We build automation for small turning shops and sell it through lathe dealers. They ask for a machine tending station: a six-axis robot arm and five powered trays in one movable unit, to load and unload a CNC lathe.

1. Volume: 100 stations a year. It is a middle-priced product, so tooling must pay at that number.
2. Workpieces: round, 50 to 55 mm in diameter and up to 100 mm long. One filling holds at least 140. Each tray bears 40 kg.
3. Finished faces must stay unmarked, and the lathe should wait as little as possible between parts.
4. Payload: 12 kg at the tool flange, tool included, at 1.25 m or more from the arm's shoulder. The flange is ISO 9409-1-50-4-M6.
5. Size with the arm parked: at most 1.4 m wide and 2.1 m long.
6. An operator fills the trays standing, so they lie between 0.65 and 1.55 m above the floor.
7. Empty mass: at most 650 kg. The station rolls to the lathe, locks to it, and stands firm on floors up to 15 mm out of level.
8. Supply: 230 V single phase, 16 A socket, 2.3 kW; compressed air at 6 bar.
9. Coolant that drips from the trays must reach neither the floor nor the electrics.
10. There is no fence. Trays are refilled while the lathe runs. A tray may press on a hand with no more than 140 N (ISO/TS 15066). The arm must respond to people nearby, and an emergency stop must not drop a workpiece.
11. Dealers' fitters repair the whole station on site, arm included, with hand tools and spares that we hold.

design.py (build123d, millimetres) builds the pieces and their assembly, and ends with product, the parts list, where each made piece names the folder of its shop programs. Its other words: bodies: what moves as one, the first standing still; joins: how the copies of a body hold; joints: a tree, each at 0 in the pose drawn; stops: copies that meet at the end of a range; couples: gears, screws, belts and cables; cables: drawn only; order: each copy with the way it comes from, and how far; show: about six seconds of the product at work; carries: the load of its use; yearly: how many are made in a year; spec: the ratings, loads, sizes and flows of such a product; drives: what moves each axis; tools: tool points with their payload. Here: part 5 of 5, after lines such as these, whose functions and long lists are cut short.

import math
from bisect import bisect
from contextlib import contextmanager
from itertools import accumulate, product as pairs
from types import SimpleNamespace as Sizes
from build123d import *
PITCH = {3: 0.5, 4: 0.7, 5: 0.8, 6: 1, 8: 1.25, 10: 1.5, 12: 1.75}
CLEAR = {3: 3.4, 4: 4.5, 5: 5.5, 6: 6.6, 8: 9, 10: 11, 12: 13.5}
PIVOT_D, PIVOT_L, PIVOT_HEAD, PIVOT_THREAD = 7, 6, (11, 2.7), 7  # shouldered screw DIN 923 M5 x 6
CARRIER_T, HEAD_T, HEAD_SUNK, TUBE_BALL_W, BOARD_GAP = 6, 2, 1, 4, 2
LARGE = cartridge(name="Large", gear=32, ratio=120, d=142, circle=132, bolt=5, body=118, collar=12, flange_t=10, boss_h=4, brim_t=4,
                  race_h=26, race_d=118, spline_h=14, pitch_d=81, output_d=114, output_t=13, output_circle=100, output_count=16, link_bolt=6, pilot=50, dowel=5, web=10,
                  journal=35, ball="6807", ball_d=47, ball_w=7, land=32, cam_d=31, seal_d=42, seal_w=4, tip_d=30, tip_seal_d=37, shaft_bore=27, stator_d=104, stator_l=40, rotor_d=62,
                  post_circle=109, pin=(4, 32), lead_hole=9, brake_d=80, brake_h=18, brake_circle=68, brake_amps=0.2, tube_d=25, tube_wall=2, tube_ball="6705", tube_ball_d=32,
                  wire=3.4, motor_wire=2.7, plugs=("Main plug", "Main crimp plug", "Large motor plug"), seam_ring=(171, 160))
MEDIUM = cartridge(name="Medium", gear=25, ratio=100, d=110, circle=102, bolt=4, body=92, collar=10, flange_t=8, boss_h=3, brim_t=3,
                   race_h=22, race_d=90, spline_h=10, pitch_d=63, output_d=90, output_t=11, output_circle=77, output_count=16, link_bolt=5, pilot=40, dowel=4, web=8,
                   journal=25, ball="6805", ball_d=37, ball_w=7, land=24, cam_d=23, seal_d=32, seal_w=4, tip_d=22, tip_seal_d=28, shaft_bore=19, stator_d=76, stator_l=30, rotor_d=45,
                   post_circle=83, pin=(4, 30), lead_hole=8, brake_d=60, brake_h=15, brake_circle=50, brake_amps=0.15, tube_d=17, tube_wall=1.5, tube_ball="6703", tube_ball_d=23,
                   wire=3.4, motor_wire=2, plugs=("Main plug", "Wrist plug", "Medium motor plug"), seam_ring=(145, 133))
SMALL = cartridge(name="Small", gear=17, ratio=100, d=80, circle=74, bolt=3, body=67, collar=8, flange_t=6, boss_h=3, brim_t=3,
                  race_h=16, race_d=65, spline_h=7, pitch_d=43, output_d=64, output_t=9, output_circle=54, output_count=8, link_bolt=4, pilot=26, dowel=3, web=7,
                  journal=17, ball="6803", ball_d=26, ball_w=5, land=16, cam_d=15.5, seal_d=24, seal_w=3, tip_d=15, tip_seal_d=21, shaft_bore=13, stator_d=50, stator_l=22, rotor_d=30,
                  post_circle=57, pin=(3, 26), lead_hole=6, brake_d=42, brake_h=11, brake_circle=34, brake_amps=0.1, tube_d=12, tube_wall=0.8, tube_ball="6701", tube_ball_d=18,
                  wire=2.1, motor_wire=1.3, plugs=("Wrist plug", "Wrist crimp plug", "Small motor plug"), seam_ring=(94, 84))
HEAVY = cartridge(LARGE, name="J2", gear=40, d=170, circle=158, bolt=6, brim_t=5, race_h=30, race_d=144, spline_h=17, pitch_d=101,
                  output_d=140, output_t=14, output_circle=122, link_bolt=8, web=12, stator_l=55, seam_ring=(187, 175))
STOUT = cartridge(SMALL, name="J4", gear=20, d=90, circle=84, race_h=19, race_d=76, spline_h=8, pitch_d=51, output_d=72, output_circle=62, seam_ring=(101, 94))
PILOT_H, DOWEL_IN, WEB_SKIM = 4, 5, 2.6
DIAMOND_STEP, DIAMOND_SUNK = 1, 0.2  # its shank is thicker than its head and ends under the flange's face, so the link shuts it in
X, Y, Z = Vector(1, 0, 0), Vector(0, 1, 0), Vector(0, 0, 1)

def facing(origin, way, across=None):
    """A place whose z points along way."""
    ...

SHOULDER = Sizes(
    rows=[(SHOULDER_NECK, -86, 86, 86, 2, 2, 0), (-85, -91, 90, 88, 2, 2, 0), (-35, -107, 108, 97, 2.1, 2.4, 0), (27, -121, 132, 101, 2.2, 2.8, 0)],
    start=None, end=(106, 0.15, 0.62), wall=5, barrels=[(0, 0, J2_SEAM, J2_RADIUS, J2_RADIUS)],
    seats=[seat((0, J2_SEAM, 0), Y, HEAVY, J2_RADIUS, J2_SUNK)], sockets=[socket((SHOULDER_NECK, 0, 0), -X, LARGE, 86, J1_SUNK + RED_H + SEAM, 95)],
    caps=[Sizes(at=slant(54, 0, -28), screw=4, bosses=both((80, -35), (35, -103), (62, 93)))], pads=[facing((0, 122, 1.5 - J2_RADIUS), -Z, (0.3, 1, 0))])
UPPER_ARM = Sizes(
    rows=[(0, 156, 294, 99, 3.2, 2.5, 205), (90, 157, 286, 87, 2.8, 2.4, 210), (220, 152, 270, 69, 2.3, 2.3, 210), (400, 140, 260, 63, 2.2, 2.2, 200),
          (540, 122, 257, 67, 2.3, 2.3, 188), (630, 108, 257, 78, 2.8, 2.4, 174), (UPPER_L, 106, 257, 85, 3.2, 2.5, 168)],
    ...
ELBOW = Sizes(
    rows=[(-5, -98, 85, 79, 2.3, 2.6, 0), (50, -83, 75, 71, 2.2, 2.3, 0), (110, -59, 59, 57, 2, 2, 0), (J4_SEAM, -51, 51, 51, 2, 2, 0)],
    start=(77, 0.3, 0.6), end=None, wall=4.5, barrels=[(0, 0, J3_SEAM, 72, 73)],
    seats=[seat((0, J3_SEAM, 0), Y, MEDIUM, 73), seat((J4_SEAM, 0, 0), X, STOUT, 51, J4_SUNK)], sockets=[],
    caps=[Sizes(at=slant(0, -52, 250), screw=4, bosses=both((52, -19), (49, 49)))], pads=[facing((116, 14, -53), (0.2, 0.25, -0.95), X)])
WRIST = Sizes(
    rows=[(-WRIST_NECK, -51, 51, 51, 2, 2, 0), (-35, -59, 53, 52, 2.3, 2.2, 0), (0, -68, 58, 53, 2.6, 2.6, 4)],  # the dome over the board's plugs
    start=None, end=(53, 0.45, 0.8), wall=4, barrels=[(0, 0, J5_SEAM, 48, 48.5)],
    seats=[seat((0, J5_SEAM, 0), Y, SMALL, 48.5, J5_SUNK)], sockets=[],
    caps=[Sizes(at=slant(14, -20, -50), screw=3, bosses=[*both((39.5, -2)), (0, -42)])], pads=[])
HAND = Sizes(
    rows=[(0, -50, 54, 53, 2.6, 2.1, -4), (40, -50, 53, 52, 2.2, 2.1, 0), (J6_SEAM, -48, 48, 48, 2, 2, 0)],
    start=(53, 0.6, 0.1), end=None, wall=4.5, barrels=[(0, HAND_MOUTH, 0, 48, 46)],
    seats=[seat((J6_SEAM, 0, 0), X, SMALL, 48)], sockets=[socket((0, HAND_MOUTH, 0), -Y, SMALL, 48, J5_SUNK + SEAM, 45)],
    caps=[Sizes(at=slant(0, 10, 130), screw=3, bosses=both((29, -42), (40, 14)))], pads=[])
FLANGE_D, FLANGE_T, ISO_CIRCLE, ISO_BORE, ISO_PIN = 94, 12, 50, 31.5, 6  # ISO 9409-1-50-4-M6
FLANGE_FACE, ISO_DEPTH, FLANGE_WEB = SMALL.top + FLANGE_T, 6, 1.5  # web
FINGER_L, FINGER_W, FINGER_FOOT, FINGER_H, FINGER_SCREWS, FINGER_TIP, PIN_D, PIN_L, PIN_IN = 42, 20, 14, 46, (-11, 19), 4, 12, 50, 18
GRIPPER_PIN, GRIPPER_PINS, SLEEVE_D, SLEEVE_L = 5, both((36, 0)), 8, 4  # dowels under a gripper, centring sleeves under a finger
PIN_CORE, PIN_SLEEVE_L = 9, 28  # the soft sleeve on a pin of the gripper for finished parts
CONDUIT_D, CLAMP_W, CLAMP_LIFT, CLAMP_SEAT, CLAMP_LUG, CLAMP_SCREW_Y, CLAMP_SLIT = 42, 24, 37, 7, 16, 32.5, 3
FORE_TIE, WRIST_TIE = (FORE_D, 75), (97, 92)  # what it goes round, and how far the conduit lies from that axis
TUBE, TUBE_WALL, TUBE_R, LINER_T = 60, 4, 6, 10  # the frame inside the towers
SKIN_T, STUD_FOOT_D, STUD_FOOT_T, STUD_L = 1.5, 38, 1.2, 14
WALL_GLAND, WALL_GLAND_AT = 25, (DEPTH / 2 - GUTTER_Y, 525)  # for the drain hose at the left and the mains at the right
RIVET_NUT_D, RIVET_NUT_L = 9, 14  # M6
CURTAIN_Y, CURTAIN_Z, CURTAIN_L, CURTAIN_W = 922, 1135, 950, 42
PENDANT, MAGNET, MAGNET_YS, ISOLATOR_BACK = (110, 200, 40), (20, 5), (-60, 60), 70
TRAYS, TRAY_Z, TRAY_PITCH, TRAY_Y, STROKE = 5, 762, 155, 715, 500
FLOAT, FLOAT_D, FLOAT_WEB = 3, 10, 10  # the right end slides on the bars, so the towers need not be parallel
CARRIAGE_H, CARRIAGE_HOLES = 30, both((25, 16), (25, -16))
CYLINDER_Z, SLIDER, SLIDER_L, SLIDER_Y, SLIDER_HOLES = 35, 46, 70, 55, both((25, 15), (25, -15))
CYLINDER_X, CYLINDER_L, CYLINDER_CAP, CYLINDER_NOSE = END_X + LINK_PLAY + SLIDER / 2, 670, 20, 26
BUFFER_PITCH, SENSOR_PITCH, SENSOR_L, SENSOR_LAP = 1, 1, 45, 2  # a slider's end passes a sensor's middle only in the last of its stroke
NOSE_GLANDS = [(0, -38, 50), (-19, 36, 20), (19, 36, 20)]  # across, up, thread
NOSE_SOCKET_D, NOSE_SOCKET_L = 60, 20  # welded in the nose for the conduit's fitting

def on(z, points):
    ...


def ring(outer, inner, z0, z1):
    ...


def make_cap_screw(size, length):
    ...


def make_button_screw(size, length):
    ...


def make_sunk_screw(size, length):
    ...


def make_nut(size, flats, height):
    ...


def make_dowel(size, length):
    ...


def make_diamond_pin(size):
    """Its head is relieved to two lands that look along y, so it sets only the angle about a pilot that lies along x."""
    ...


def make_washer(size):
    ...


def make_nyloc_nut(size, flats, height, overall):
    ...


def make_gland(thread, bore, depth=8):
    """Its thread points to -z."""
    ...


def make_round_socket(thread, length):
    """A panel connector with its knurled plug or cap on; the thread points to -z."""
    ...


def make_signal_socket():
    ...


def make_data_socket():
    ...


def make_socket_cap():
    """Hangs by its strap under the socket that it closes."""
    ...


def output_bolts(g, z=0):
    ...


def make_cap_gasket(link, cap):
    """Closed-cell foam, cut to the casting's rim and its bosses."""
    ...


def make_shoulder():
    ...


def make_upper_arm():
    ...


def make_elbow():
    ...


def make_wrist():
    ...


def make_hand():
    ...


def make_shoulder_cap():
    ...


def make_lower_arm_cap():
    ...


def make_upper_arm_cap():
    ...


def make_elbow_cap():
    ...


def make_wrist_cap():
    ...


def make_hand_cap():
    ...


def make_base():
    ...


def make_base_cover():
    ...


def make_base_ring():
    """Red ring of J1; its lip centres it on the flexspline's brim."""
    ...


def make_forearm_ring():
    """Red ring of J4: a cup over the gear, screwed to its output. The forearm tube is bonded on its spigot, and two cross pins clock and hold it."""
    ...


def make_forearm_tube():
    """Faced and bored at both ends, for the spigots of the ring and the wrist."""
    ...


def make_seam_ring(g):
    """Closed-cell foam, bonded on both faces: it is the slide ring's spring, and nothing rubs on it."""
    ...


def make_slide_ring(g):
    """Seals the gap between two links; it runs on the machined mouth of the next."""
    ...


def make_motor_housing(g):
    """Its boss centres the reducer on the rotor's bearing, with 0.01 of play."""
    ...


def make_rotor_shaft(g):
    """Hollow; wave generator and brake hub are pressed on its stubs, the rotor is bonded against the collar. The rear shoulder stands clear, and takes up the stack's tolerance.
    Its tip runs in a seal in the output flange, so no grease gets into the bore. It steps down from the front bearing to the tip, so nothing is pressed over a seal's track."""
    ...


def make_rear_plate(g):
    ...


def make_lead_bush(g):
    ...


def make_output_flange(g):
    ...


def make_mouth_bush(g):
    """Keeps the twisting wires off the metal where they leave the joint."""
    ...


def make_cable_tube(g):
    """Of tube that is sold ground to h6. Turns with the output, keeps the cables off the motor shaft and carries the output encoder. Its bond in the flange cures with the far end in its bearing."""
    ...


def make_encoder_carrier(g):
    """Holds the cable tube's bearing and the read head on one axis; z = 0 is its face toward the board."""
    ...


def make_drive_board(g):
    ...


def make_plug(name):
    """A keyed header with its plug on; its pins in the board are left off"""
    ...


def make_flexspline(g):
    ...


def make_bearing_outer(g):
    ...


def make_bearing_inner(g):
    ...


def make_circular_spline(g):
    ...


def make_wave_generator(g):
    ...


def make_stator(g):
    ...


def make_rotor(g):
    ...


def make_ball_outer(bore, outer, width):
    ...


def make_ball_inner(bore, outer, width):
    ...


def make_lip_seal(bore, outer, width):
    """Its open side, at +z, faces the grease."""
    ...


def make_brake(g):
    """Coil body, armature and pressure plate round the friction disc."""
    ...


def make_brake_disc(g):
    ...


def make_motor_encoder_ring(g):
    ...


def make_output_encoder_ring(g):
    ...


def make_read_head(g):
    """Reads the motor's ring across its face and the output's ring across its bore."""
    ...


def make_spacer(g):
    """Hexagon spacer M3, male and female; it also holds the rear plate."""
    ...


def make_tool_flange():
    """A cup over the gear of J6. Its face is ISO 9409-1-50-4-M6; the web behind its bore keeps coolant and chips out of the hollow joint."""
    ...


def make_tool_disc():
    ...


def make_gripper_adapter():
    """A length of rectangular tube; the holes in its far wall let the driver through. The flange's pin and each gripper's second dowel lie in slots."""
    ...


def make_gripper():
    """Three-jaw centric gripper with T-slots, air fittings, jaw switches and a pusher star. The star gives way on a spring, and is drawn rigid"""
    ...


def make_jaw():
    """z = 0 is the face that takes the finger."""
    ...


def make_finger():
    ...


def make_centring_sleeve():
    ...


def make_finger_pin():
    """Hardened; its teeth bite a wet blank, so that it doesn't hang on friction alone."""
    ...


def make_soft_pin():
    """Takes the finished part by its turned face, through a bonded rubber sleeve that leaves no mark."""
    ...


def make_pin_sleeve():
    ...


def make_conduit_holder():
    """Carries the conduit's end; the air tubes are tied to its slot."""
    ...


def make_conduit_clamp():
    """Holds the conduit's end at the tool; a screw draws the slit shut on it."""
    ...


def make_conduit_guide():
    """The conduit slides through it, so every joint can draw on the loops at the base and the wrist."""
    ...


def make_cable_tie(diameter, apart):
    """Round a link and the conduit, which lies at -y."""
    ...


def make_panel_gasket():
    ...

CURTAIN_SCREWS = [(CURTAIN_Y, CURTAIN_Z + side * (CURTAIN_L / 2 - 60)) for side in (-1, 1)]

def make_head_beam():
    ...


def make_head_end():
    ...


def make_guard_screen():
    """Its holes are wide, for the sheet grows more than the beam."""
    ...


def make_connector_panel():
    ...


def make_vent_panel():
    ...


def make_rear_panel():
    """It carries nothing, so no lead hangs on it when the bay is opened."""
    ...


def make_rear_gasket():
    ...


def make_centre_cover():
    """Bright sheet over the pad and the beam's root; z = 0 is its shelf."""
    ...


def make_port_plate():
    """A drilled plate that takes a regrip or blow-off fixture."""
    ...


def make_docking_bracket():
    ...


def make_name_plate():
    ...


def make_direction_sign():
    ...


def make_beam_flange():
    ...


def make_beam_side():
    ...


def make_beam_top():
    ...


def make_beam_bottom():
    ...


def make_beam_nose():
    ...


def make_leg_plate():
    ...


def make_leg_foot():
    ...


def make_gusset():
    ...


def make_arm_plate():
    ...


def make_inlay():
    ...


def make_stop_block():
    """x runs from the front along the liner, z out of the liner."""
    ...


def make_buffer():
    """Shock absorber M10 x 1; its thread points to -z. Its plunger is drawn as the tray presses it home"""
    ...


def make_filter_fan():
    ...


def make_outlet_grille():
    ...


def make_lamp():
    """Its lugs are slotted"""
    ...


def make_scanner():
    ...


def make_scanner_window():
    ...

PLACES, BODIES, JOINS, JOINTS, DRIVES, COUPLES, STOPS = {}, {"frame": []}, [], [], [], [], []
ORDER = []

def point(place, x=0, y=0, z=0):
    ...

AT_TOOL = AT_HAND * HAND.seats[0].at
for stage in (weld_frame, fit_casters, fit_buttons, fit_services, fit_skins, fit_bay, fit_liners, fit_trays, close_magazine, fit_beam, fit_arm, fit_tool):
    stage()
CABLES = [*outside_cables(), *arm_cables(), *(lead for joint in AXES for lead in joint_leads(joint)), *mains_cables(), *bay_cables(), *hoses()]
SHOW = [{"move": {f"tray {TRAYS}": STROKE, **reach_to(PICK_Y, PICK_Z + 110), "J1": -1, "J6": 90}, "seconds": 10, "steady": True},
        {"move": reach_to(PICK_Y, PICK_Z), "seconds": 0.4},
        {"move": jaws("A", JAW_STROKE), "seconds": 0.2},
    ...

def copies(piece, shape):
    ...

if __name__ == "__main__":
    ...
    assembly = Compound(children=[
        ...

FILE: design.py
        *copies("Inlay", make_inlay()),  # Inlay
        *copies("Sunk screw M5x20", make_sunk_screw(5, 20)),  # Sunk screw M5x20
        *copies("Stop block", make_stop_block()),  # Stop block
        *copies("Buffer", make_buffer()),  # Buffer
        *copies("Cap screw M6x30", make_cap_screw(6, 30)),  # Cap screw M6x30
        *copies("Head beam", make_head_beam()),  # Head beam
        *copies("Head end", make_head_end()),  # Head end
        *copies("Cap screw M6x14", make_cap_screw(6, 14)),  # Cap screw M6x14
        *copies("Lamp", make_lamp()),  # Lamp
        *copies("Guard screen", make_guard_screen()),  # Guard screen
        *copies("Washer M4", make_washer(4)),  # Washer M4
        *copies("Button screw M4x12", make_button_screw(4, 12)),  # Button screw M4x12
        *copies("Connector panel", make_connector_panel()),  # Connector panel
        *copies("Panel gasket", make_panel_gasket()),  # Panel gasket
        *copies("Filter fan", make_filter_fan()),  # Filter fan
        *copies("Data socket", make_data_socket()),  # Data socket
        *copies("Lock nut M24", make_nut(24, 29, 4)),  # Lock nut M24
        *copies("Socket cap", make_socket_cap()),  # Socket cap
        *copies("Signal socket", make_signal_socket()),  # Signal socket
        *copies("Lock nut M25", make_nut(25, 30, 4)),  # Lock nut M25
        *copies("Mains inlet", make_round_socket(32, 26)),  # Mains inlet
        *copies("Lock nut M32", make_nut(32, 37, 4)),  # Lock nut M32
        *copies("Vent panel", make_vent_panel()),  # Vent panel
        *copies("Outlet grille", make_outlet_grille()),  # Outlet grille
        *copies("Rear panel", make_rear_panel()),  # Rear panel
        *copies("Rear gasket", make_rear_gasket()),  # Rear gasket
        *copies("Port plate", make_port_plate()),  # Port plate
        *copies("Docking bracket", make_docking_bracket()),  # Docking bracket
        *copies("Name plate", make_name_plate()),  # Name plate
        *copies("Direction sign", make_direction_sign()),  # Direction sign
        *copies("Dowel 10x28", make_dowel(10, 28)),  # Dowel 10x28
        *copies("Beam top", make_beam_top()),  # Beam top
        *copies("Beam side", make_beam_side()),  # Beam side
        *copies("Beam bottom", make_beam_bottom()),  # Beam bottom
        *copies("Beam nose", make_beam_nose()),  # Beam nose
        *copies("Weld socket", ring(NOSE_SOCKET_D, NOSE_GLANDS[0][2], -NOSE_SOCKET_L, 0)),  # Weld socket
        *copies("Beam flange", make_beam_flange()),  # Beam flange
        *copies("Cable gland", make_gland(20, 15)),  # Cable gland
        *copies("Conduit fitting", make_gland(50, CONDUIT_D + 1, 14)),  # Conduit fitting
        *copies("Scanner", make_scanner()),  # Scanner
        *copies("Scanner window", make_scanner_window()),  # Scanner window
        *copies("Cap screw M12x30", make_cap_screw(12, 30)),  # Cap screw M12x30
        *copies("Leg foot", make_leg_foot()),  # Leg foot
        *copies("Leg plate", make_leg_plate()),  # Leg plate
        *copies("Gusset", make_gusset()),  # Gusset
        *copies("Washer M10", make_washer(10)),  # Washer M10
        *copies("Cap screw M10x25", make_cap_screw(10, 25)),  # Cap screw M10x25
        *copies("Button screw M6x12", make_button_screw(6, 12)),  # Button screw M6x12
        *copies("Centre cover", make_centre_cover()),  # Centre cover
        *copies("Button screw M6x16", make_button_screw(6, 16)),  # Button screw M6x16
        *copies("Arm plate", make_arm_plate()),  # Arm plate
        *copies("Cap screw M8x25", make_cap_screw(8, 25)),  # Cap screw M8x25
        *copies("Dowel 8x24", make_dowel(8, 24)),  # Dowel 8x24
        *copies("Base", make_base()),  # Base
        *copies("Cap screw M10x40", make_cap_screw(10, 40)),  # Cap screw M10x40
        *copies("Large motor housing", make_motor_housing(LARGE)),  # Large motor housing
        *copies("Large stator", make_stator(LARGE)),  # Large stator
        *copies("Large ball bearing outer", make_ball_outer(LARGE.journal, LARGE.ball_d, LARGE.ball_w)),  # Large ball bearing outer
        *copies("Large ball bearing inner", make_ball_inner(LARGE.journal, LARGE.ball_d, LARGE.ball_w)),  # Large ball bearing inner
        *copies("Large rotor shaft", make_rotor_shaft(LARGE)),  # Large rotor shaft
        *copies("Large rotor", make_rotor(LARGE)),  # Large rotor
        *copies("Large rear plate", make_rear_plate(LARGE)),  # Large rear plate
        *copies("Large lead bush", make_lead_bush(LARGE)),  # Large lead bush
        *copies("Dowel 4x32", make_dowel(4, 32)),  # Dowel 4x32
        *copies("Large spacer", make_spacer(LARGE)),  # Large spacer
        *copies("Large brake", make_brake(LARGE)),  # Large brake
        *copies("Large brake disc", make_brake_disc(LARGE)),  # Large brake disc
        *copies("Cap screw M3x14", make_cap_screw(3, 14)),  # Cap screw M3x14
        *copies("Large motor encoder ring", make_motor_encoder_ring(LARGE)),  # Large motor encoder ring
        *copies("Large lip seal", make_lip_seal(LARGE.land, LARGE.seal_d, LARGE.seal_w)),  # Large lip seal
        *copies("Large flexspline", make_flexspline(LARGE)),  # Large flexspline
        *copies("Large output bearing outer", make_bearing_outer(LARGE)),  # Large output bearing outer
        *copies("Large output bearing inner", make_bearing_inner(LARGE)),  # Large output bearing inner
        *copies("Large circular spline", make_circular_spline(LARGE)),  # Large circular spline
        *copies("Large wave generator", make_wave_generator(LARGE)),  # Large wave generator
        *copies("Large output flange", make_output_flange(LARGE)),  # Large output flange
        *copies("Diamond pin 5x10", make_diamond_pin(5)),  # Diamond pin 5x10
        *copies("Large mouth bush", make_mouth_bush(LARGE)),  # Large mouth bush
        *copies("Large tip seal", make_lip_seal(LARGE.tip_d, LARGE.tip_seal_d, LARGE.seal_w)),  # Large tip seal
        *copies("Large cable tube", make_cable_tube(LARGE)),  # Large cable tube
        *copies("Large output encoder ring", make_output_encoder_ring(LARGE)),  # Large output encoder ring
        *copies("Large encoder carrier", make_encoder_carrier(LARGE)),  # Large encoder carrier
        *copies("Large tube bearing outer", make_ball_outer(LARGE.tube_d, LARGE.tube_ball_d, TUBE_BALL_W)),  # Large tube bearing outer
        *copies("Large tube bearing inner", make_ball_inner(LARGE.tube_d, LARGE.tube_ball_d, TUBE_BALL_W)),  # Large tube bearing inner
        *copies("Large read head", make_read_head(LARGE)),  # Large read head
        *copies("Board sleeve", ring(6, 3.2, 0, BOARD_GAP)),  # Board sleeve
        *copies("Large drive board", make_drive_board(LARGE)),  # Large drive board
        *copies("Main plug", make_plug("Main plug")),  # Main plug
        *copies("Main crimp plug", make_plug("Main crimp plug")),  # Main crimp plug
        *copies("Large motor plug", make_plug("Large motor plug")),  # Large motor plug
        *copies("Cap screw M3x16", make_cap_screw(3, 16)),  # Cap screw M3x16
        *copies("Cap screw M5x50", make_cap_screw(5, 50)),  # Cap screw M5x50
        *copies("Base ring", make_base_ring()),  # Base ring
        *copies("Large seam ring", make_seam_ring(LARGE)),  # Large seam ring
        *copies("Large slide ring", make_slide_ring(LARGE)),  # Large slide ring
        *copies("Shoulder", make_shoulder()),  # Shoulder
        *copies("Cap screw M6x22", make_cap_screw(6, 22)),  # Cap screw M6x22
        *copies("J2 motor housing", make_motor_housing(HEAVY)),  # J2 motor housing
        *copies("J2 stator", make_stator(HEAVY)),  # J2 stator
        *copies("J2 rotor shaft", make_rotor_shaft(HEAVY)),  # J2 rotor shaft
        *copies("J2 rotor", make_rotor(HEAVY)),  # J2 rotor
        *copies("J2 flexspline", make_flexspline(HEAVY)),  # J2 flexspline
        *copies("J2 output bearing outer", make_bearing_outer(HEAVY)),  # J2 output bearing outer
        *copies("J2 output bearing inner", make_bearing_inner(HEAVY)),  # J2 output bearing inner
        *copies("J2 circular spline", make_circular_spline(HEAVY)),  # J2 circular spline
        *copies("J2 wave generator", make_wave_generator(HEAVY)),  # J2 wave generator
        *copies("J2 output flange", make_output_flange(HEAVY)),  # J2 output flange
        *copies("J2 cable tube", make_cable_tube(HEAVY)),  # J2 cable tube
        *copies("Cap screw M6x35", make_cap_screw(6, 35)),  # Cap screw M6x35
        *copies("Cap screw M6x55", make_cap_screw(6, 55)),  # Cap screw M6x55
        *copies("J2 seam ring", make_seam_ring(HEAVY)),  # J2 seam ring
        *copies("J2 slide ring", make_slide_ring(HEAVY)),  # J2 slide ring
        *copies("Upper arm", make_upper_arm()),  # Upper arm
        *copies("Elbow", make_elbow()),  # Elbow
        *copies("Medium motor housing", make_motor_housing(MEDIUM)),  # Medium motor housing
        *copies("Medium stator", make_stator(MEDIUM)),  # Medium stator
        *copies("Medium ball bearing outer", make_ball_outer(MEDIUM.journal, MEDIUM.ball_d, MEDIUM.ball_w)),  # Medium ball bearing outer
        *copies("Medium ball bearing inner", make_ball_inner(MEDIUM.journal, MEDIUM.ball_d, MEDIUM.ball_w)),  # Medium ball bearing inner
        *copies("Medium rotor shaft", make_rotor_shaft(MEDIUM)),  # Medium rotor shaft
        *copies("Medium rotor", make_rotor(MEDIUM)),  # Medium rotor
        *copies("Medium rear plate", make_rear_plate(MEDIUM)),  # Medium rear plate
        *copies("Medium lead bush", make_lead_bush(MEDIUM)),  # Medium lead bush
        *copies("Dowel 4x30", make_dowel(4, 30)),  # Dowel 4x30
        *copies("Medium spacer", make_spacer(MEDIUM)),  # Medium spacer
        *copies("Medium brake", make_brake(MEDIUM)),  # Medium brake
        *copies("Medium brake disc", make_brake_disc(MEDIUM)),  # Medium brake disc
        *copies("Medium motor encoder ring", make_motor_encoder_ring(MEDIUM)),  # Medium motor encoder ring
        *copies("Medium lip seal", make_lip_seal(MEDIUM.land, MEDIUM.seal_d, MEDIUM.seal_w)),  # Medium lip seal
        *copies("Medium flexspline", make_flexspline(MEDIUM)),  # Medium flexspline
        *copies("Medium output bearing outer", make_bearing_outer(MEDIUM)),  # Medium output bearing outer
        *copies("Medium output bearing inner", make_bearing_inner(MEDIUM)),  # Medium output bearing inner
        *copies("Medium circular spline", make_circular_spline(MEDIUM)),  # Medium circular spline
        *copies("Medium wave generator", make_wave_generator(MEDIUM)),  # Medium wave generator
        *copies("Medium output flange", make_output_flange(MEDIUM)),  # Medium output flange
        *copies("Diamond pin 4x10", make_diamond_pin(4)),  # Diamond pin 4x10
        *copies("Dowel 4x10", make_dowel(4, 10)),  # Dowel 4x10
        *copies("Medium mouth bush", make_mouth_bush(MEDIUM)),  # Medium mouth bush
        *copies("Medium tip seal", make_lip_seal(MEDIUM.tip_d, MEDIUM.tip_seal_d, MEDIUM.seal_w)),  # Medium tip seal
        *copies("Medium cable tube", make_cable_tube(MEDIUM)),  # Medium cable tube
        *copies("Cap screw M4x25", make_cap_screw(4, 25)),  # Cap screw M4x25
        *copies("Medium output encoder ring", make_output_encoder_ring(MEDIUM)),  # Medium output encoder ring
        *copies("Medium encoder carrier", make_encoder_carrier(MEDIUM)),  # Medium encoder carrier
        *copies("Medium tube bearing outer", make_ball_outer(MEDIUM.tube_d, MEDIUM.tube_ball_d, TUBE_BALL_W)),  # Medium tube bearing outer
        *copies("Medium tube bearing inner", make_ball_inner(MEDIUM.tube_d, MEDIUM.tube_ball_d, TUBE_BALL_W)),  # Medium tube bearing inner
        *copies("Medium read head", make_read_head(MEDIUM)),  # Medium read head
        *copies("Medium drive board", make_drive_board(MEDIUM)),  # Medium drive board
        *copies("Wrist plug", make_plug("Wrist plug")),  # Wrist plug
        *copies("Medium motor plug", make_plug("Medium motor plug")),  # Medium motor plug
        *copies("Cap screw M4x40", make_cap_screw(4, 40)),  # Cap screw M4x40
        *copies("J4 motor housing", make_motor_housing(STOUT)),  # J4 motor housing
        *copies("Small stator", make_stator(SMALL)),  # Small stator
        *copies("Small ball bearing outer", make_ball_outer(SMALL.journal, SMALL.ball_d, SMALL.ball_w)),  # Small ball bearing outer
        *copies("Small ball bearing inner", make_ball_inner(SMALL.journal, SMALL.ball_d, SMALL.ball_w)),  # Small ball bearing inner
        *copies("J4 rotor shaft", make_rotor_shaft(STOUT)),  # J4 rotor shaft
        *copies("Small rotor", make_rotor(SMALL)),  # Small rotor
        *copies("Small rear plate", make_rear_plate(SMALL)),  # Small rear plate
        *copies("Small lead bush", make_lead_bush(SMALL)),  # Small lead bush
        *copies("Dowel 3x26", make_dowel(3, 26)),  # Dowel 3x26
        *copies("Small spacer", make_spacer(SMALL)),  # Small spacer
        *copies("Small brake", make_brake(SMALL)),  # Small brake
        *copies("Small brake disc", make_brake_disc(SMALL)),  # Small brake disc
        *copies("Small motor encoder ring", make_motor_encoder_ring(SMALL)),  # Small motor encoder ring
        *copies("Small lip seal", make_lip_seal(SMALL.land, SMALL.seal_d, SMALL.seal_w)),  # Small lip seal
        *copies("J4 flexspline", make_flexspline(STOUT)),  # J4 flexspline
        *copies("J4 output bearing outer", make_bearing_outer(STOUT)),  # J4 output bearing outer
        *copies("J4 output bearing inner", make_bearing_inner(STOUT)),  # J4 output bearing inner
        *copies("J4 circular spline", make_circular_spline(STOUT)),  # J4 circular spline
        *copies("J4 wave generator", make_wave_generator(STOUT)),  # J4 wave generator
        *copies("J4 output flange", make_output_flange(STOUT)),  # J4 output flange
        *copies("Diamond pin 3x10", make_diamond_pin(3)),  # Diamond pin 3x10
        *copies("Small mouth bush", make_mouth_bush(SMALL)),  # Small mouth bush
        *copies("Small tip seal", make_lip_seal(SMALL.tip_d, SMALL.tip_seal_d, SMALL.seal_w)),  # Small tip seal
        *copies("J4 cable tube", make_cable_tube(STOUT)),  # J4 cable tube
        *copies("Cap screw M3x20", make_cap_screw(3, 20)),  # Cap screw M3x20
        *copies("Small output encoder ring", make_output_encoder_ring(SMALL)),  # Small output encoder ring
        *copies("Small encoder carrier", make_encoder_carrier(SMALL)),  # Small encoder carrier
        *copies("Small tube bearing outer", make_ball_outer(SMALL.tube_d, SMALL.tube_ball_d, TUBE_BALL_W)),  # Small tube bearing outer
        *copies("Small tube bearing inner", make_ball_inner(SMALL.tube_d, SMALL.tube_ball_d, TUBE_BALL_W)),  # Small tube bearing inner
        *copies("Small read head", make_read_head(SMALL)),  # Small read head
        *copies("Small drive board", make_drive_board(SMALL)),  # Small drive board
        *copies("Wrist crimp plug", make_plug("Wrist crimp plug")),  # Wrist crimp plug
        *copies("Small motor plug", make_plug("Small motor plug")),  # Small motor plug
        *copies("Cap screw M3x35", make_cap_screw(3, 35)),  # Cap screw M3x35
        *copies("Medium seam ring", make_seam_ring(MEDIUM)),  # Medium seam ring
        *copies("Medium slide ring", make_slide_ring(MEDIUM)),  # Medium slide ring
        *copies("J4 seam ring", make_seam_ring(STOUT)),  # J4 seam ring
        *copies("J4 slide ring", make_slide_ring(STOUT)),  # J4 slide ring
        *copies("Forearm ring", make_forearm_ring()),  # Forearm ring
        *copies("Cap screw M4x14", make_cap_screw(4, 14)),  # Cap screw M4x14
        *copies("Forearm tube", make_forearm_tube()),  # Forearm tube
        *copies("Wrist", make_wrist()),  # Wrist
        *copies("Sunk screw M4x10", make_sunk_screw(4, 10)),  # Sunk screw M4x10
        *copies("Small motor housing", make_motor_housing(SMALL)),  # Small motor housing
        *copies("Small rotor shaft", make_rotor_shaft(SMALL)),  # Small rotor shaft
        *copies("Small flexspline", make_flexspline(SMALL)),  # Small flexspline
        *copies("Small output bearing outer", make_bearing_outer(SMALL)),  # Small output bearing outer
        *copies("Small output bearing inner", make_bearing_inner(SMALL)),  # Small output bearing inner
        *copies("Small circular spline", make_circular_spline(SMALL)),  # Small circular spline
        *copies("Small wave generator", make_wave_generator(SMALL)),  # Small wave generator
        *copies("Small output flange", make_output_flange(SMALL)),  # Small output flange
        *copies("Small cable tube", make_cable_tube(SMALL)),  # Small cable tube
        *copies("Cap screw M3x30", make_cap_screw(3, 30)),  # Cap screw M3x30
        *copies("Small seam ring", make_seam_ring(SMALL)),  # Small seam ring
        *copies("Small slide ring", make_slide_ring(SMALL)),  # Small slide ring
        *copies("Hand", make_hand()),  # Hand
        *copies("Tool flange", make_tool_flange()),  # Tool flange
        *copies("Shoulder cap", make_shoulder_cap()),  # Shoulder cap
        *copies("Shoulder gasket", make_cap_gasket(SHOULDER, SHOULDER.caps[0])),  # Shoulder gasket
        *copies("Cap screw M4x12", make_cap_screw(4, 12)),  # Cap screw M4x12
        *copies("Lower arm cap", make_lower_arm_cap()),  # Lower arm cap
        *copies("Lower arm gasket", make_cap_gasket(UPPER_ARM, UPPER_ARM.caps[0])),  # Lower arm gasket
        *copies("Upper arm cap", make_upper_arm_cap()),  # Upper arm cap
        *copies("Upper arm gasket", make_cap_gasket(UPPER_ARM, UPPER_ARM.caps[1])),  # Upper arm gasket
        *copies("Elbow cap", make_elbow_cap()),  # Elbow cap
        *copies("Elbow gasket", make_cap_gasket(ELBOW, ELBOW.caps[0])),  # Elbow gasket
        *copies("Wrist cap", make_wrist_cap()),  # Wrist cap
        *copies("Wrist gasket", make_cap_gasket(WRIST, WRIST.caps[0])),  # Wrist gasket
        *copies("Cap screw M3x10", make_cap_screw(3, 10)),  # Cap screw M3x10
        *copies("Hand cap", make_hand_cap()),  # Hand cap
        *copies("Hand gasket", make_cap_gasket(HAND, HAND.caps[0])),  # Hand gasket
        *copies("Base cover", make_base_cover()),  # Base cover
        *copies("Arm plug", make_round_socket(22, 48)),  # Arm plug
        *copies("Service socket", make_round_socket(12, 22)),  # Service socket
        *copies("Dowel 6x30", make_dowel(6, 30)),  # Dowel 6x30
        *copies("Dowel 5x10", make_dowel(5, 10)),  # Dowel 5x10
        *copies("Tool disc", make_tool_disc()),  # Tool disc
        *copies("Gripper adapter", make_gripper_adapter()),  # Gripper adapter
        *copies("Gripper", make_gripper()),  # Gripper
        *copies("Jaw", make_jaw()),  # Jaw
        *copies("Centring sleeve", make_centring_sleeve()),  # Centring sleeve
        *copies("Finger", make_finger()),  # Finger
        *copies("Finger pin", make_finger_pin()),  # Finger pin
        *copies("Soft pin", make_soft_pin()),  # Soft pin
        *copies("Pin sleeve", make_pin_sleeve()),  # Pin sleeve
        *copies("Conduit holder", make_conduit_holder()),  # Conduit holder
        *copies("Cap screw M4x16", make_cap_screw(4, 16)),  # Cap screw M4x16
        *copies("Conduit clamp", make_conduit_clamp()),  # Conduit clamp
        *copies("Nyloc nut M4", make_nyloc_nut(4, 7, 3.2, 5)),  # Nyloc nut M4
        *copies("Conduit guide", make_conduit_guide()),  # Conduit guide
        *copies("Cap screw M6x16", make_cap_screw(6, 16)),  # Cap screw M6x16
        *copies("Forearm tie", make_cable_tie(*FORE_TIE)),  # Forearm tie
        *copies("Wrist tie", make_cable_tie(*WRIST_TIE)),  # Wrist tie
    ])

ALU, DARK, WHITE, WARM_WHITE, RED = "aluminium 6061-T6", "#414753 paint", "#e4e5e8 paint", "#d9d9d4 paint", "#a02636 paint"


def made(material, finish, *names):
    return {name: {"folder": name.lower().replace(" ", "_"), "material": material, "finish": finish} for name in names}


def bought(name, finish, material, grams, *threads):
    return {"bought": name, "finish": finish, "material": material, "grams": grams, **({"threads": list(threads)} if threads else {})}


def thread(male, size, place, depth, pitch=None):
    return {"male": male, "d": size, "pitch": pitch or PITCH[size], "from": point(place), "to": point(place, z=-depth)}


def panel_thread(size, depth):
    return thread(True, size, Pos(), depth, 1 if size == 12 else 1.5)


def cartridge_pieces(g, gear_grams, motor=None, brake=None):
    """motor and brake: Nm and grams. A joint that takes them from its kin names none."""
    share = lambda grams, part: round(grams * part)
    gear = f"strain wave reducer size {g.gear}, {g.ratio}:1, hat type with crossed roller bearing"
    own = {**made(ALU, "aluminium", f"{g.name} motor housing"), **made("aluminium 7075-T6", "aluminium", f"{g.name} output flange"),
           **made("alloy steel 42CrMo4", "steel", f"{g.name} rotor shaft"), **made("stainless steel 304", "stainless steel", f"{g.name} cable tube"),
           **made("foam", "#46474a rubber", f"{g.name} seam ring"), **made("PET", "#46474a plastic", f"{g.name} slide ring")}
    units = {
        "flexspline": bought(gear, "steel", "alloy steel 42CrMo4", share(gear_grams, 0.13)),
        "output bearing outer": bought(gear, "blackened steel", "bearing steel 100Cr6", share(gear_grams, 0.3)),
        "output bearing inner": bought(gear, "steel", "bearing steel 100Cr6", share(gear_grams, 0.35), *[thread(False, g.bolt, p, 2.5 * g.bolt + 2) for p in output_bolts(g, g.spline)]),
        "circular spline": bought(gear, "steel", "ductile iron", share(gear_grams, 0.16)),
        "wave generator": bought(gear, "steel", "bearing steel 100Cr6", share(gear_grams, 0.06))}
    if motor:
        name = f"frameless servo motor {g.stator_d} x {g.stator_l} mm, 48 V, {motor[0]} Nm"
        units |= {"stator": bought(name, "copper", "electrical steel M270-35A", share(motor[1], 0.75)), "rotor": bought(name, "nickel", "mild steel S235", share(motor[1], 0.25))}
    if brake:
        holding = f"spring-applied brake 48 V {g.brake_amps} A, {brake[0]} Nm"
        encoder = f"dual magnetic ring encoder 3.3 V, 20 bit, {g.journal} mm, with battery-free turn counter"
        ball = {"bought": f"BEARING {g.ball}"} if g.journal <= 25 else bought(f"ball bearing {g.ball}-2Z", "steel", "bearing steel 100Cr6", 15)
        thin = bought(f"thin section ball bearing {g.tube_ball}, greased", "steel", "bearing steel 100Cr6", g.tube_d / 8)
        own |= {**made(ALU, "aluminium", f"{g.name} rear plate", f"{g.name} encoder carrier"), **made("FR4", "green plastic", f"{g.name} drive board")}
        units |= {
            "brake": bought(holding, "zinc steel", "mild steel S235", share(brake[1], 0.88)),
            "brake disc": bought(holding, "blackened steel", "steel C45", share(brake[1], 0.12)),
            "motor encoder ring": bought(encoder, "blackened steel", "stainless steel 430", g.journal // 2),
            "output encoder ring": bought(encoder, "blackened steel", "stainless steel 430", g.tube_d // 5),
            "read head": bought(encoder, "black plastic", "FR4", g.journal // 2),
            "lip seal": bought(f"shaft seal {g.land} x {g.seal_d} x {g.seal_w}", "black rubber", "rubber NBR", 3),
            "tip seal": bought(f"shaft seal {g.tip_d} x {g.tip_seal_d} x {g.seal_w}", "black rubber", "rubber NBR", 2),
            "spacer": bought(f"hexagon spacer M3 x {g.back - g.carrier:g}, male and female", "brass", "brass C360", 4, thread(True, 3, Pos(), 10), thread(False, 3, Pos(0, 0, g.back - g.carrier), 8)),
            "lead bush": bought(f"insulating bush {g.lead_hole} x {g.lead_hole + 1} x {g.plate_t}", "black plastic", "PA6", 0.1),
            "mouth bush": bought(f"insulating bush {g.mouth_d} x {g.tube_d - 1} x {PILOT_H + 2}", "black plastic", "PA6", 0.3),
            "ball bearing outer": ball, "ball bearing inner": ball, "tube bearing outer": thin, "tube bearing inner": thin}
    return {**own, **{f"{g.name} {part}": unit for part, unit in units.items()}}


STANDARDS = {"Cap screw": "ISO4762", "Button screw": "ISO7380", "Sunk screw": "ISO10642", "Dowel": "ISO2338", "Nut": "ISO4032", "Nyloc nut": "ISO10511", "Washer": "ISO7089"}
BRIGHT = ("Cap screw M10x25", "Cap screw M10x40", "Cap screw M12x30", "Button screw M6x12", "Button screw M6x16", "Button screw M6x25", "Cap screw M6x14")
GUIDE, CYLINDER = "linear guide size 20, rail with ball carriage for 10 kN and 150 Nm", "rodless pneumatic cylinder, magnetically coupled, 25 x 600, with air cushions and throttles"
CASTER, GRIPPER, SCANNER_UNIT = "levelling castor 500 kg, wheel 63", "pneumatic three-jaw gripper cylinder size 80, with grip retention and jaw switches", "safety laser scanner 24 V 4 W, 270 degrees, 5 m, two fields at once"
MAIN_SWITCH = "lockable main switch 230 V 16 A, two pole, with shrouded terminals"

product = {
    "name": "Machine tending station with a six-axis arm and five powered trays",
    "yearly": 100,
    "pieces": {
        **made("mild steel S235", DARK, "Post", "Middle post", "Side sill", "Side rail", "Top rail", "Deck rail", "Deck bearer", "Sill", "Rear rail", "Beam pad", "Panel frame", "Panel strip", "Stay",
               "Caster plate", "Head beam", "Head end", "Beam flange", "Beam side", "Beam top", "Beam bottom", "Beam nose", "Leg plate", "Leg foot", "Gusset"),
        **made("steel DC01", DARK, "Right fascia", "Left fascia", "Operator fascia", "Air fascia", "Tower top", "Floor", "Bay wall"),
        **made("free-cutting steel 11SMnPb30", "zinc steel", "Skin button"),
        **made("tool steel O1", "blackened steel", "Finger pin"),
        **made("alloy steel 42CrMo4", "blackened steel", "Soft pin"),
        **made("PC", "clear", "Guard screen"),
        **made("steel DC01", WARM_WHITE, "Side skin"),
        **made("steel DC01", WHITE, "Connector panel", "Vent panel", "Rear panel"),
        **made("galvanised steel DX51D", "zinc steel", "Back plate"),
        **made("stainless steel 304", "stainless steel", "Deck", "Deck side", "Centre cover", "Name plate"),
        **made(ALU, "aluminium", "Liner", "Port plate", "Docking bracket", "Arm plate", "Tray bar", "Tray end", "Floating end", "Conduit holder", "Drive plate",
               "Cylinder bracket", "Stop block", "Tool flange", "Tool disc", "Gripper adapter", "Finger"),
        **made("acrylic", "white plastic", "Direction sign"),
        **made("HDPE", "#e6e6e4 plastic", "Inlay"),
        **made("aluminium A356", WHITE, "Base", "Shoulder", "Upper arm", "Elbow", "Wrist", "Hand"),
        **made("PA12", WHITE, "Shoulder cap", "Lower arm cap", "Upper arm cap", "Elbow cap", "Wrist cap", "Hand cap"),
        **made(ALU, WHITE, "Forearm tube"),
        **made("aluminium 5052-H32", "#55565a paint", "Base cover"),
        **made(ALU, RED, "Base ring", "Forearm ring"),
        **made("PA12", "black plastic", "Conduit clamp", "Conduit guide"),
        **made("foam", "#46474a rubber", "Shoulder gasket", "Lower arm gasket", "Upper arm gasket", "Elbow gasket", "Wrist gasket", "Hand gasket", "Panel gasket", "Rear gasket"),
        **cartridge_pieces(LARGE, 3100, (3.2, 1350), (5, 560)),
        **cartridge_pieces(HEAVY, 5400, (4.4, 1800)),
        **cartridge_pieces(MEDIUM, 1440, (1.8, 600), (2.4, 270)),
        **cartridge_pieces(STOUT, 880),
        **cartridge_pieces(SMALL, 520, (0.54, 150), (0.8, 90)),
        "Board sleeve": bought(f"spacer sleeve 3.2 x 6 x {BOARD_GAP}", "white plastic", "PA6", 0.05),
        "Main plug": bought("power connector XT60, 48 V 30 A, 60 A peak, header and plug", "yellow plastic", "PA6-GF30 V0", 7),
        "Wrist plug": bought("power connector XT30, 48 V 15 A, 30 A peak, header and plug", "yellow plastic", "PA6-GF30 V0", 2),
        "Main crimp plug": bought("connector Mini-Fit Sr, two poles of 50 A, header and plug with crimp contacts", "black plastic", "PA6-GF30 V0", 15),
        "Wrist crimp plug": bought("connector Micro-Fit 3.0, two poles of twice 8.5 A, header and plug with crimp contacts", "black plastic", "PA6-GF30 V0", 2),
        "Large motor plug": bought("connector Mini-Fit Sr, three poles of 50 A, header and plug", "black plastic", "PA6-GF30 V0", 22),
        "Medium motor plug": bought("connector Mega-Fit, four poles of 23 A, header and plug", "black plastic", "PA6-GF30 V0", 6),
        "Small motor plug": bought("connector Micro-Fit 3.0, three poles of 8.5 A, header and plug", "black plastic", "PA6-GF30 V0", 2),
        **{piece: {"bought": f"{standard} {piece.rpartition(' ')[2]}", **({"finish": "zinc steel"} if piece in BRIGHT else {})}
           for piece in PLACES for kind, standard in STANDARDS.items() if piece.rpartition(" ")[0] == kind},
        **{f"Lock nut M{size}": bought(f"lock nut M{size}, fine thread", "nickel", "brass C360", size // 2, thread(False, size, Pos(0, 0, 4), 4, 1 if size == 12 else 1.5))
           for size in (12, 16, 22, 24, 25, 32)},
        "Bonding stud": bought(f"bonding stud M6 x {STUD_L} on a {STUD_FOOT_D} mm disc", "zinc steel", "mild steel S235", 12, thread(True, 6, Pos(0, 0, STUD_L), STUD_L - STUD_FOOT_T)),
        "Weld stud": bought("weld stud ISO 13918 PT M6 x 10", "steel", "mild steel S235", 2, thread(True, 6, Pos(0, 0, 10), 9)),
        "Wide washer": bought("washer ISO 7094 6.6 x 22 x 2", "zinc steel", "mild steel S235", 5.4),
        "Toothed washer": bought("toothed lock washer DIN 6798 A 6.4", "zinc steel", "spring steel", 0.4),
        "Earth stud": {"bought": "STUD M6x12"},
        "Rivet nut": bought("blind rivet nut M6, flush head", "zinc steel", "cold-heading steel C10C", 3, thread(False, 6, Pos(0, 0, -TUBE_WALL), RIVET_NUT_L - TUBE_WALL)),
        "Shoulder screw": bought(f"shoulder screw ISO 7379 {FLOAT_D} x {FLOAT_WEB + 2 * FLOAT}, M8", "blackened steel", "alloy steel 42CrMo4", 24, thread(True, 8, Pos(0, 0, -2), 11)),
        "Clinch nut": {"bought": "CLINCH M5"},
        "Pivot screw": bought(f"shouldered pan head screw DIN 923 M5 x {PIVOT_L}", "stainless steel", "stainless steel 303", 5, thread(True, 5, Pos(), PIVOT_THREAD)),
        **{f"Diamond pin {g.dowel}x10": bought(f"diamond locating pin {g.dowel} x 10, hardened and ground, with a press-in shank of {g.dowel + DIAMOND_STEP}", "steel", "hardened shaft steel", grams)
           for g, grams in ((LARGE, 1.6), (MEDIUM, 1.1), (SMALL, 0.7))},
        "Centring sleeve": bought(f"centring sleeve {SLEEVE_D} x {CLEAR[5]} x {SLEEVE_L}", "steel", "hardened shaft steel", 0.8),
        "Weld socket": bought(f"weld socket M50 x 1.5, {NOSE_SOCKET_D} x {NOSE_SOCKET_L}", DARK, "mild steel S235", 135, thread(False, 50, Pos(), NOSE_SOCKET_L, 1.5)),
        "Cable entry": bought("cable entry plate with 16 membrane glands, IP54, for a 112 x 36 cut-out", "grey plastic", "PA6 V0", 70),
        "Caster": bought(CASTER, "#ddd8c4 paint", "aluminium A380", 1050),
        "Caster pad": bought(CASTER, "black rubber", "rubber NBR", 110),
        "Caster wheel": bought(CASTER, "black plastic", "PA6", 110),
        "Rail": bought(GUIDE, "steel", "hardened shaft steel", 1680),
        "Carriage": bought(GUIDE, "steel", "bearing steel 100Cr6", 360, *[thread(False, 5, p, 8) for p in on(CARRIAGE_H, CARRIAGE_HOLES)]),
        "Carriage seal": bought(GUIDE, "#8c2430 plastic", "acetal (POM)", 15),

        "Cylinder tube": bought(CYLINDER, "stainless steel", "stainless steel 304", 780,
                                *[thread(True, CYLINDER_NOSE, facing((0, 0, side * (CYLINDER_L / 2 + CYLINDER_CAP + 22)), Z * side), 22, 1.5) for side in (1, -1)]),
        "Cylinder slider": bought(CYLINDER, "aluminium", ALU, 380, *[thread(False, 5, facing((SLIDER / 2, v, u), X), 9) for u, v in SLIDER_HOLES]),
        "Cylinder nut": bought("mounting nut M26 x 1.5", "zinc steel", "mild steel S235", 22, thread(False, CYLINDER_NOSE, Pos(0, 0, 8), 8, 1.5)),
        "Buffer": bought("shock absorber M10 x 1, stroke 7 mm, 2 J", "nickel", "steel C45", 25, thread(True, 10, Pos(), 34, BUFFER_PITCH)),
        "Tray sensor": bought("inductive proximity sensor M12, flush, 24 V, 4 mm on all metals", "nickel", "brass C360", 25, thread(True, 12, Pos(), SENSOR_L, SENSOR_PITCH)),
        "Light curtain": bought(f"safety light curtain 24 V 5 W, {CURTAIN_L} mm", "#dcdde0 paint", "aluminium 6063-T6", 1300,
                                *[thread(False, 6, facing((0, z - CURTAIN_Z, 0), -Z), 14) for y, z in CURTAIN_SCREWS]),
        "Lamp": bought("LED machine lamp 24 V 18 W", "white plastic", "PC", 520),
        "Filter fan": bought("filter fan 150 mm, 24 V 5 W", "#c4c6c8 plastic", "ABS V0", 450),
        "Outlet grille": bought("outlet filter grille 150 mm", "#c4c6c8 plastic", "ABS V0", 150),
        "Data socket": bought("RJ45 panel socket", "black plastic", "PA6-GF30", 20, panel_thread(24, 24)),
        "Signal socket": bought("round panel socket 19 pole, 24 V 5 A, machine interface", "nickel", "zinc", 60, panel_thread(25, 16)),
        "Socket cap": bought("dust cap with strap", "black plastic", "PA6", 10),
        "Mains inlet": bought("round mains inlet 230 V 16 A with earth", "black plastic", "PA6-GF30 V0", 60, panel_thread(32, 16)),
        "Isolator": bought(MAIN_SWITCH, "red plastic", "PA6-GF30 V0", 35, panel_thread(22, 8)),
        "Isolator body": bought(MAIN_SWITCH, "grey plastic", "PA6-GF30 V0", 110),
        "Mode switch": bought("key switch 24 V, two positions, two channels", "black plastic", "PA6-GF30 V0", 60, panel_thread(22, 45)),
        "Pendant socket": bought("round connector M23 size, 17 pole, 24 V 5 A, with its plug", "nickel", "zinc", 110, panel_thread(22, 16)),
        "Teach pendant": bought("teach pendant 24 V 6 W with touch screen, emergency stop and three-position enabling switch", "dark grey plastic", "PC-ABS V0", 650),
        "Magnet": {"bought": "MAGNET {}x{}".format(*MAGNET)},
        "Wall gland": bought("cable gland M25, with inserts for one to three leads", "black plastic", "PA6", 18, panel_thread(WALL_GLAND, 10)),
        "Drain tail": bought("weld-on hose tail for 13 mm hose", "stainless steel", "stainless steel 304", 22),
        "Drip tank": bought("drip tank 2 l, translucent, with wall lug, hose tail and drain cock", "white plastic", "HDPE", 220),
        "Stop button": bought("emergency stop button 24 V, two opening contacts", "red plastic", "PA6-GF30 V0", 60, panel_thread(22, 45)),
        "Start button": bought("push button 24 V", "green plastic", "PA6-GF30 V0", 40, panel_thread(22, 45)),
        "Reset button": bought("push button 24 V, lit", "blue plastic", "PA6-GF30 V0", 40, panel_thread(22, 45)),
        "Release button": bought("push button 48 V 2 A, two closing contacts, shrouded", "black plastic", "PA6-GF30 V0", 40, panel_thread(22, 45)),
        "Floor gland": bought("cable gland M16", "black plastic", "PA6", 8, panel_thread(16, 10)),
        "Cable gland": bought("cable gland M20", "black plastic", "PA6", 12, panel_thread(20, 8)),
        "Conduit fitting": bought("conduit fitting M50", "black plastic", "PA6", 45, panel_thread(50, 14)),
        "Arm plug": bought("round connector M23 size, 48 V 40 A, keyed, with its plug", "nickel", "zinc", 120, panel_thread(22, 16)),
        "Service socket": bought("M12 panel socket with cap", "nickel", "brass C360", 20, panel_thread(12, 16)),
        "Scanner": bought(SCANNER_UNIT, "#e0a81c paint", "aluminium A380", 520),
        "Scanner window": bought(SCANNER_UNIT, "black plastic", "PC", 90),
        "Gripper": bought(GRIPPER, "#9a9ea0 paint", "aluminium 7075-T6", 900),
        "Jaw": bought(GRIPPER, "steel", "case-hardening steel 16MnCr5", 70, *[thread(False, 5, Pos(x, 0, 0), 12) for x in FINGER_SCREWS]),
        "Pin sleeve": bought(f"rubber sleeve {PIN_CORE} x {PIN_D} x {PIN_SLEEVE_L}, oil-proof, 90 Shore A", "black rubber", "rubber NBR", 1.7),
        "Forearm tie": bought("cable tie 5 x 450", "black plastic", "PA6", 4),
        "Wrist tie": bought("cable tie 5 x 500", "black plastic", "PA6", 4),
        "DIN rail": bought("top-hat rail 35 x 7.5", "zinc steel", "galvanised steel DX51D", 240),
        "Breaker": bought("circuit breaker 230 V 16 A with 30 mA residual current trip, two pole", "light grey plastic", "PA6-GF30 V0", 230),
        "Earth terminals": bought("earth terminal block 57 A, eight ways", "green plastic", "PA6-GF30 V0", 150),
        "Terminal block": bought("terminal block 48 V 57 A", "grey plastic", "PA6-GF30 V0", 200),
        "Arm supply": bought("power supply 230 V to 48 V 20 A, 30 A peak, for parallel use", "aluminium", "aluminium 5052-H32", 2300),
        "Control supply": bought("power supply 230 V to 24 V 10 A", "aluminium", "aluminium 5052-H32", 950),
        "Brake chopper": bought("brake chopper 48 V with resistor and 10 mF, clamps at 53 V, 60 A peak, 100 W on average", "aluminium", "aluminium 5052-H32", 1100),
        "Fuse block": bought("fuse block 48 V and 24 V, six fuses: 30, 1, 4, 2, 2 and 1 A", "grey plastic", "PA6-GF30 V0", 220),
        "Precharge relay": bought("relay 48 V 10 A with a 10 ohm precharge resistor, coil 24 V", "grey plastic", "PA6-GF30 V0", 180),
        "Safety controller": bought("programmable safety controller 24 V, twenty two-channel inputs, eight outputs, safe speed, space and torque monitor for six axes", "yellow plastic", "PC V0", 650),
        "Contactor": bought("DC contactor 48 V 63 A, coil 24 V", "grey plastic", "PA6-GF30 V0", 480),
        "Controller": bought("robot and cell controller 24 V 30 W, with field bus and inputs", "dark grey plastic", "PC-ABS V0", 1100),
        "Filter regulator": bought("air service unit: lockable shut-off, filter with automatic drain, lockable regulators for 6 and 2.5 bar with gauges, soft-start dump valve 24 V",
                                   "aluminium", "aluminium A380", 900),
        "Valve bank": bought("valve terminal 24 V with ten inputs: five 5/3 valves, both ports fed in the middle, and in a second zone two bistable 5/2 with check valves",
                             "aluminium", "aluminium 6063-T6", 1400)},
    "bodies": BODIES,
    "joins": JOINS,
    "joints": JOINTS,
    "stops": STOPS,
    "couples": COUPLES,
    "drives": DRIVES,
    "tools": [{"on": "Tool flange-1", "at": point(AT_TOOL, z=FLANGE_FACE), "payload_kg": 12}],
    "cables": CABLES,
    "order": ORDER,
    "carries": [{"on": [f"Inlay-{k}" for k in range(1, TRAYS + 1)], "newtons": 600 * TRAYS}],
    "show": SHOW,
    "spec": {"grams": 520000, "volts": 230, "watts": 2300, "mates": [["Tool flange-1", f"PCD {ISO_CIRCLE}"]]},
}
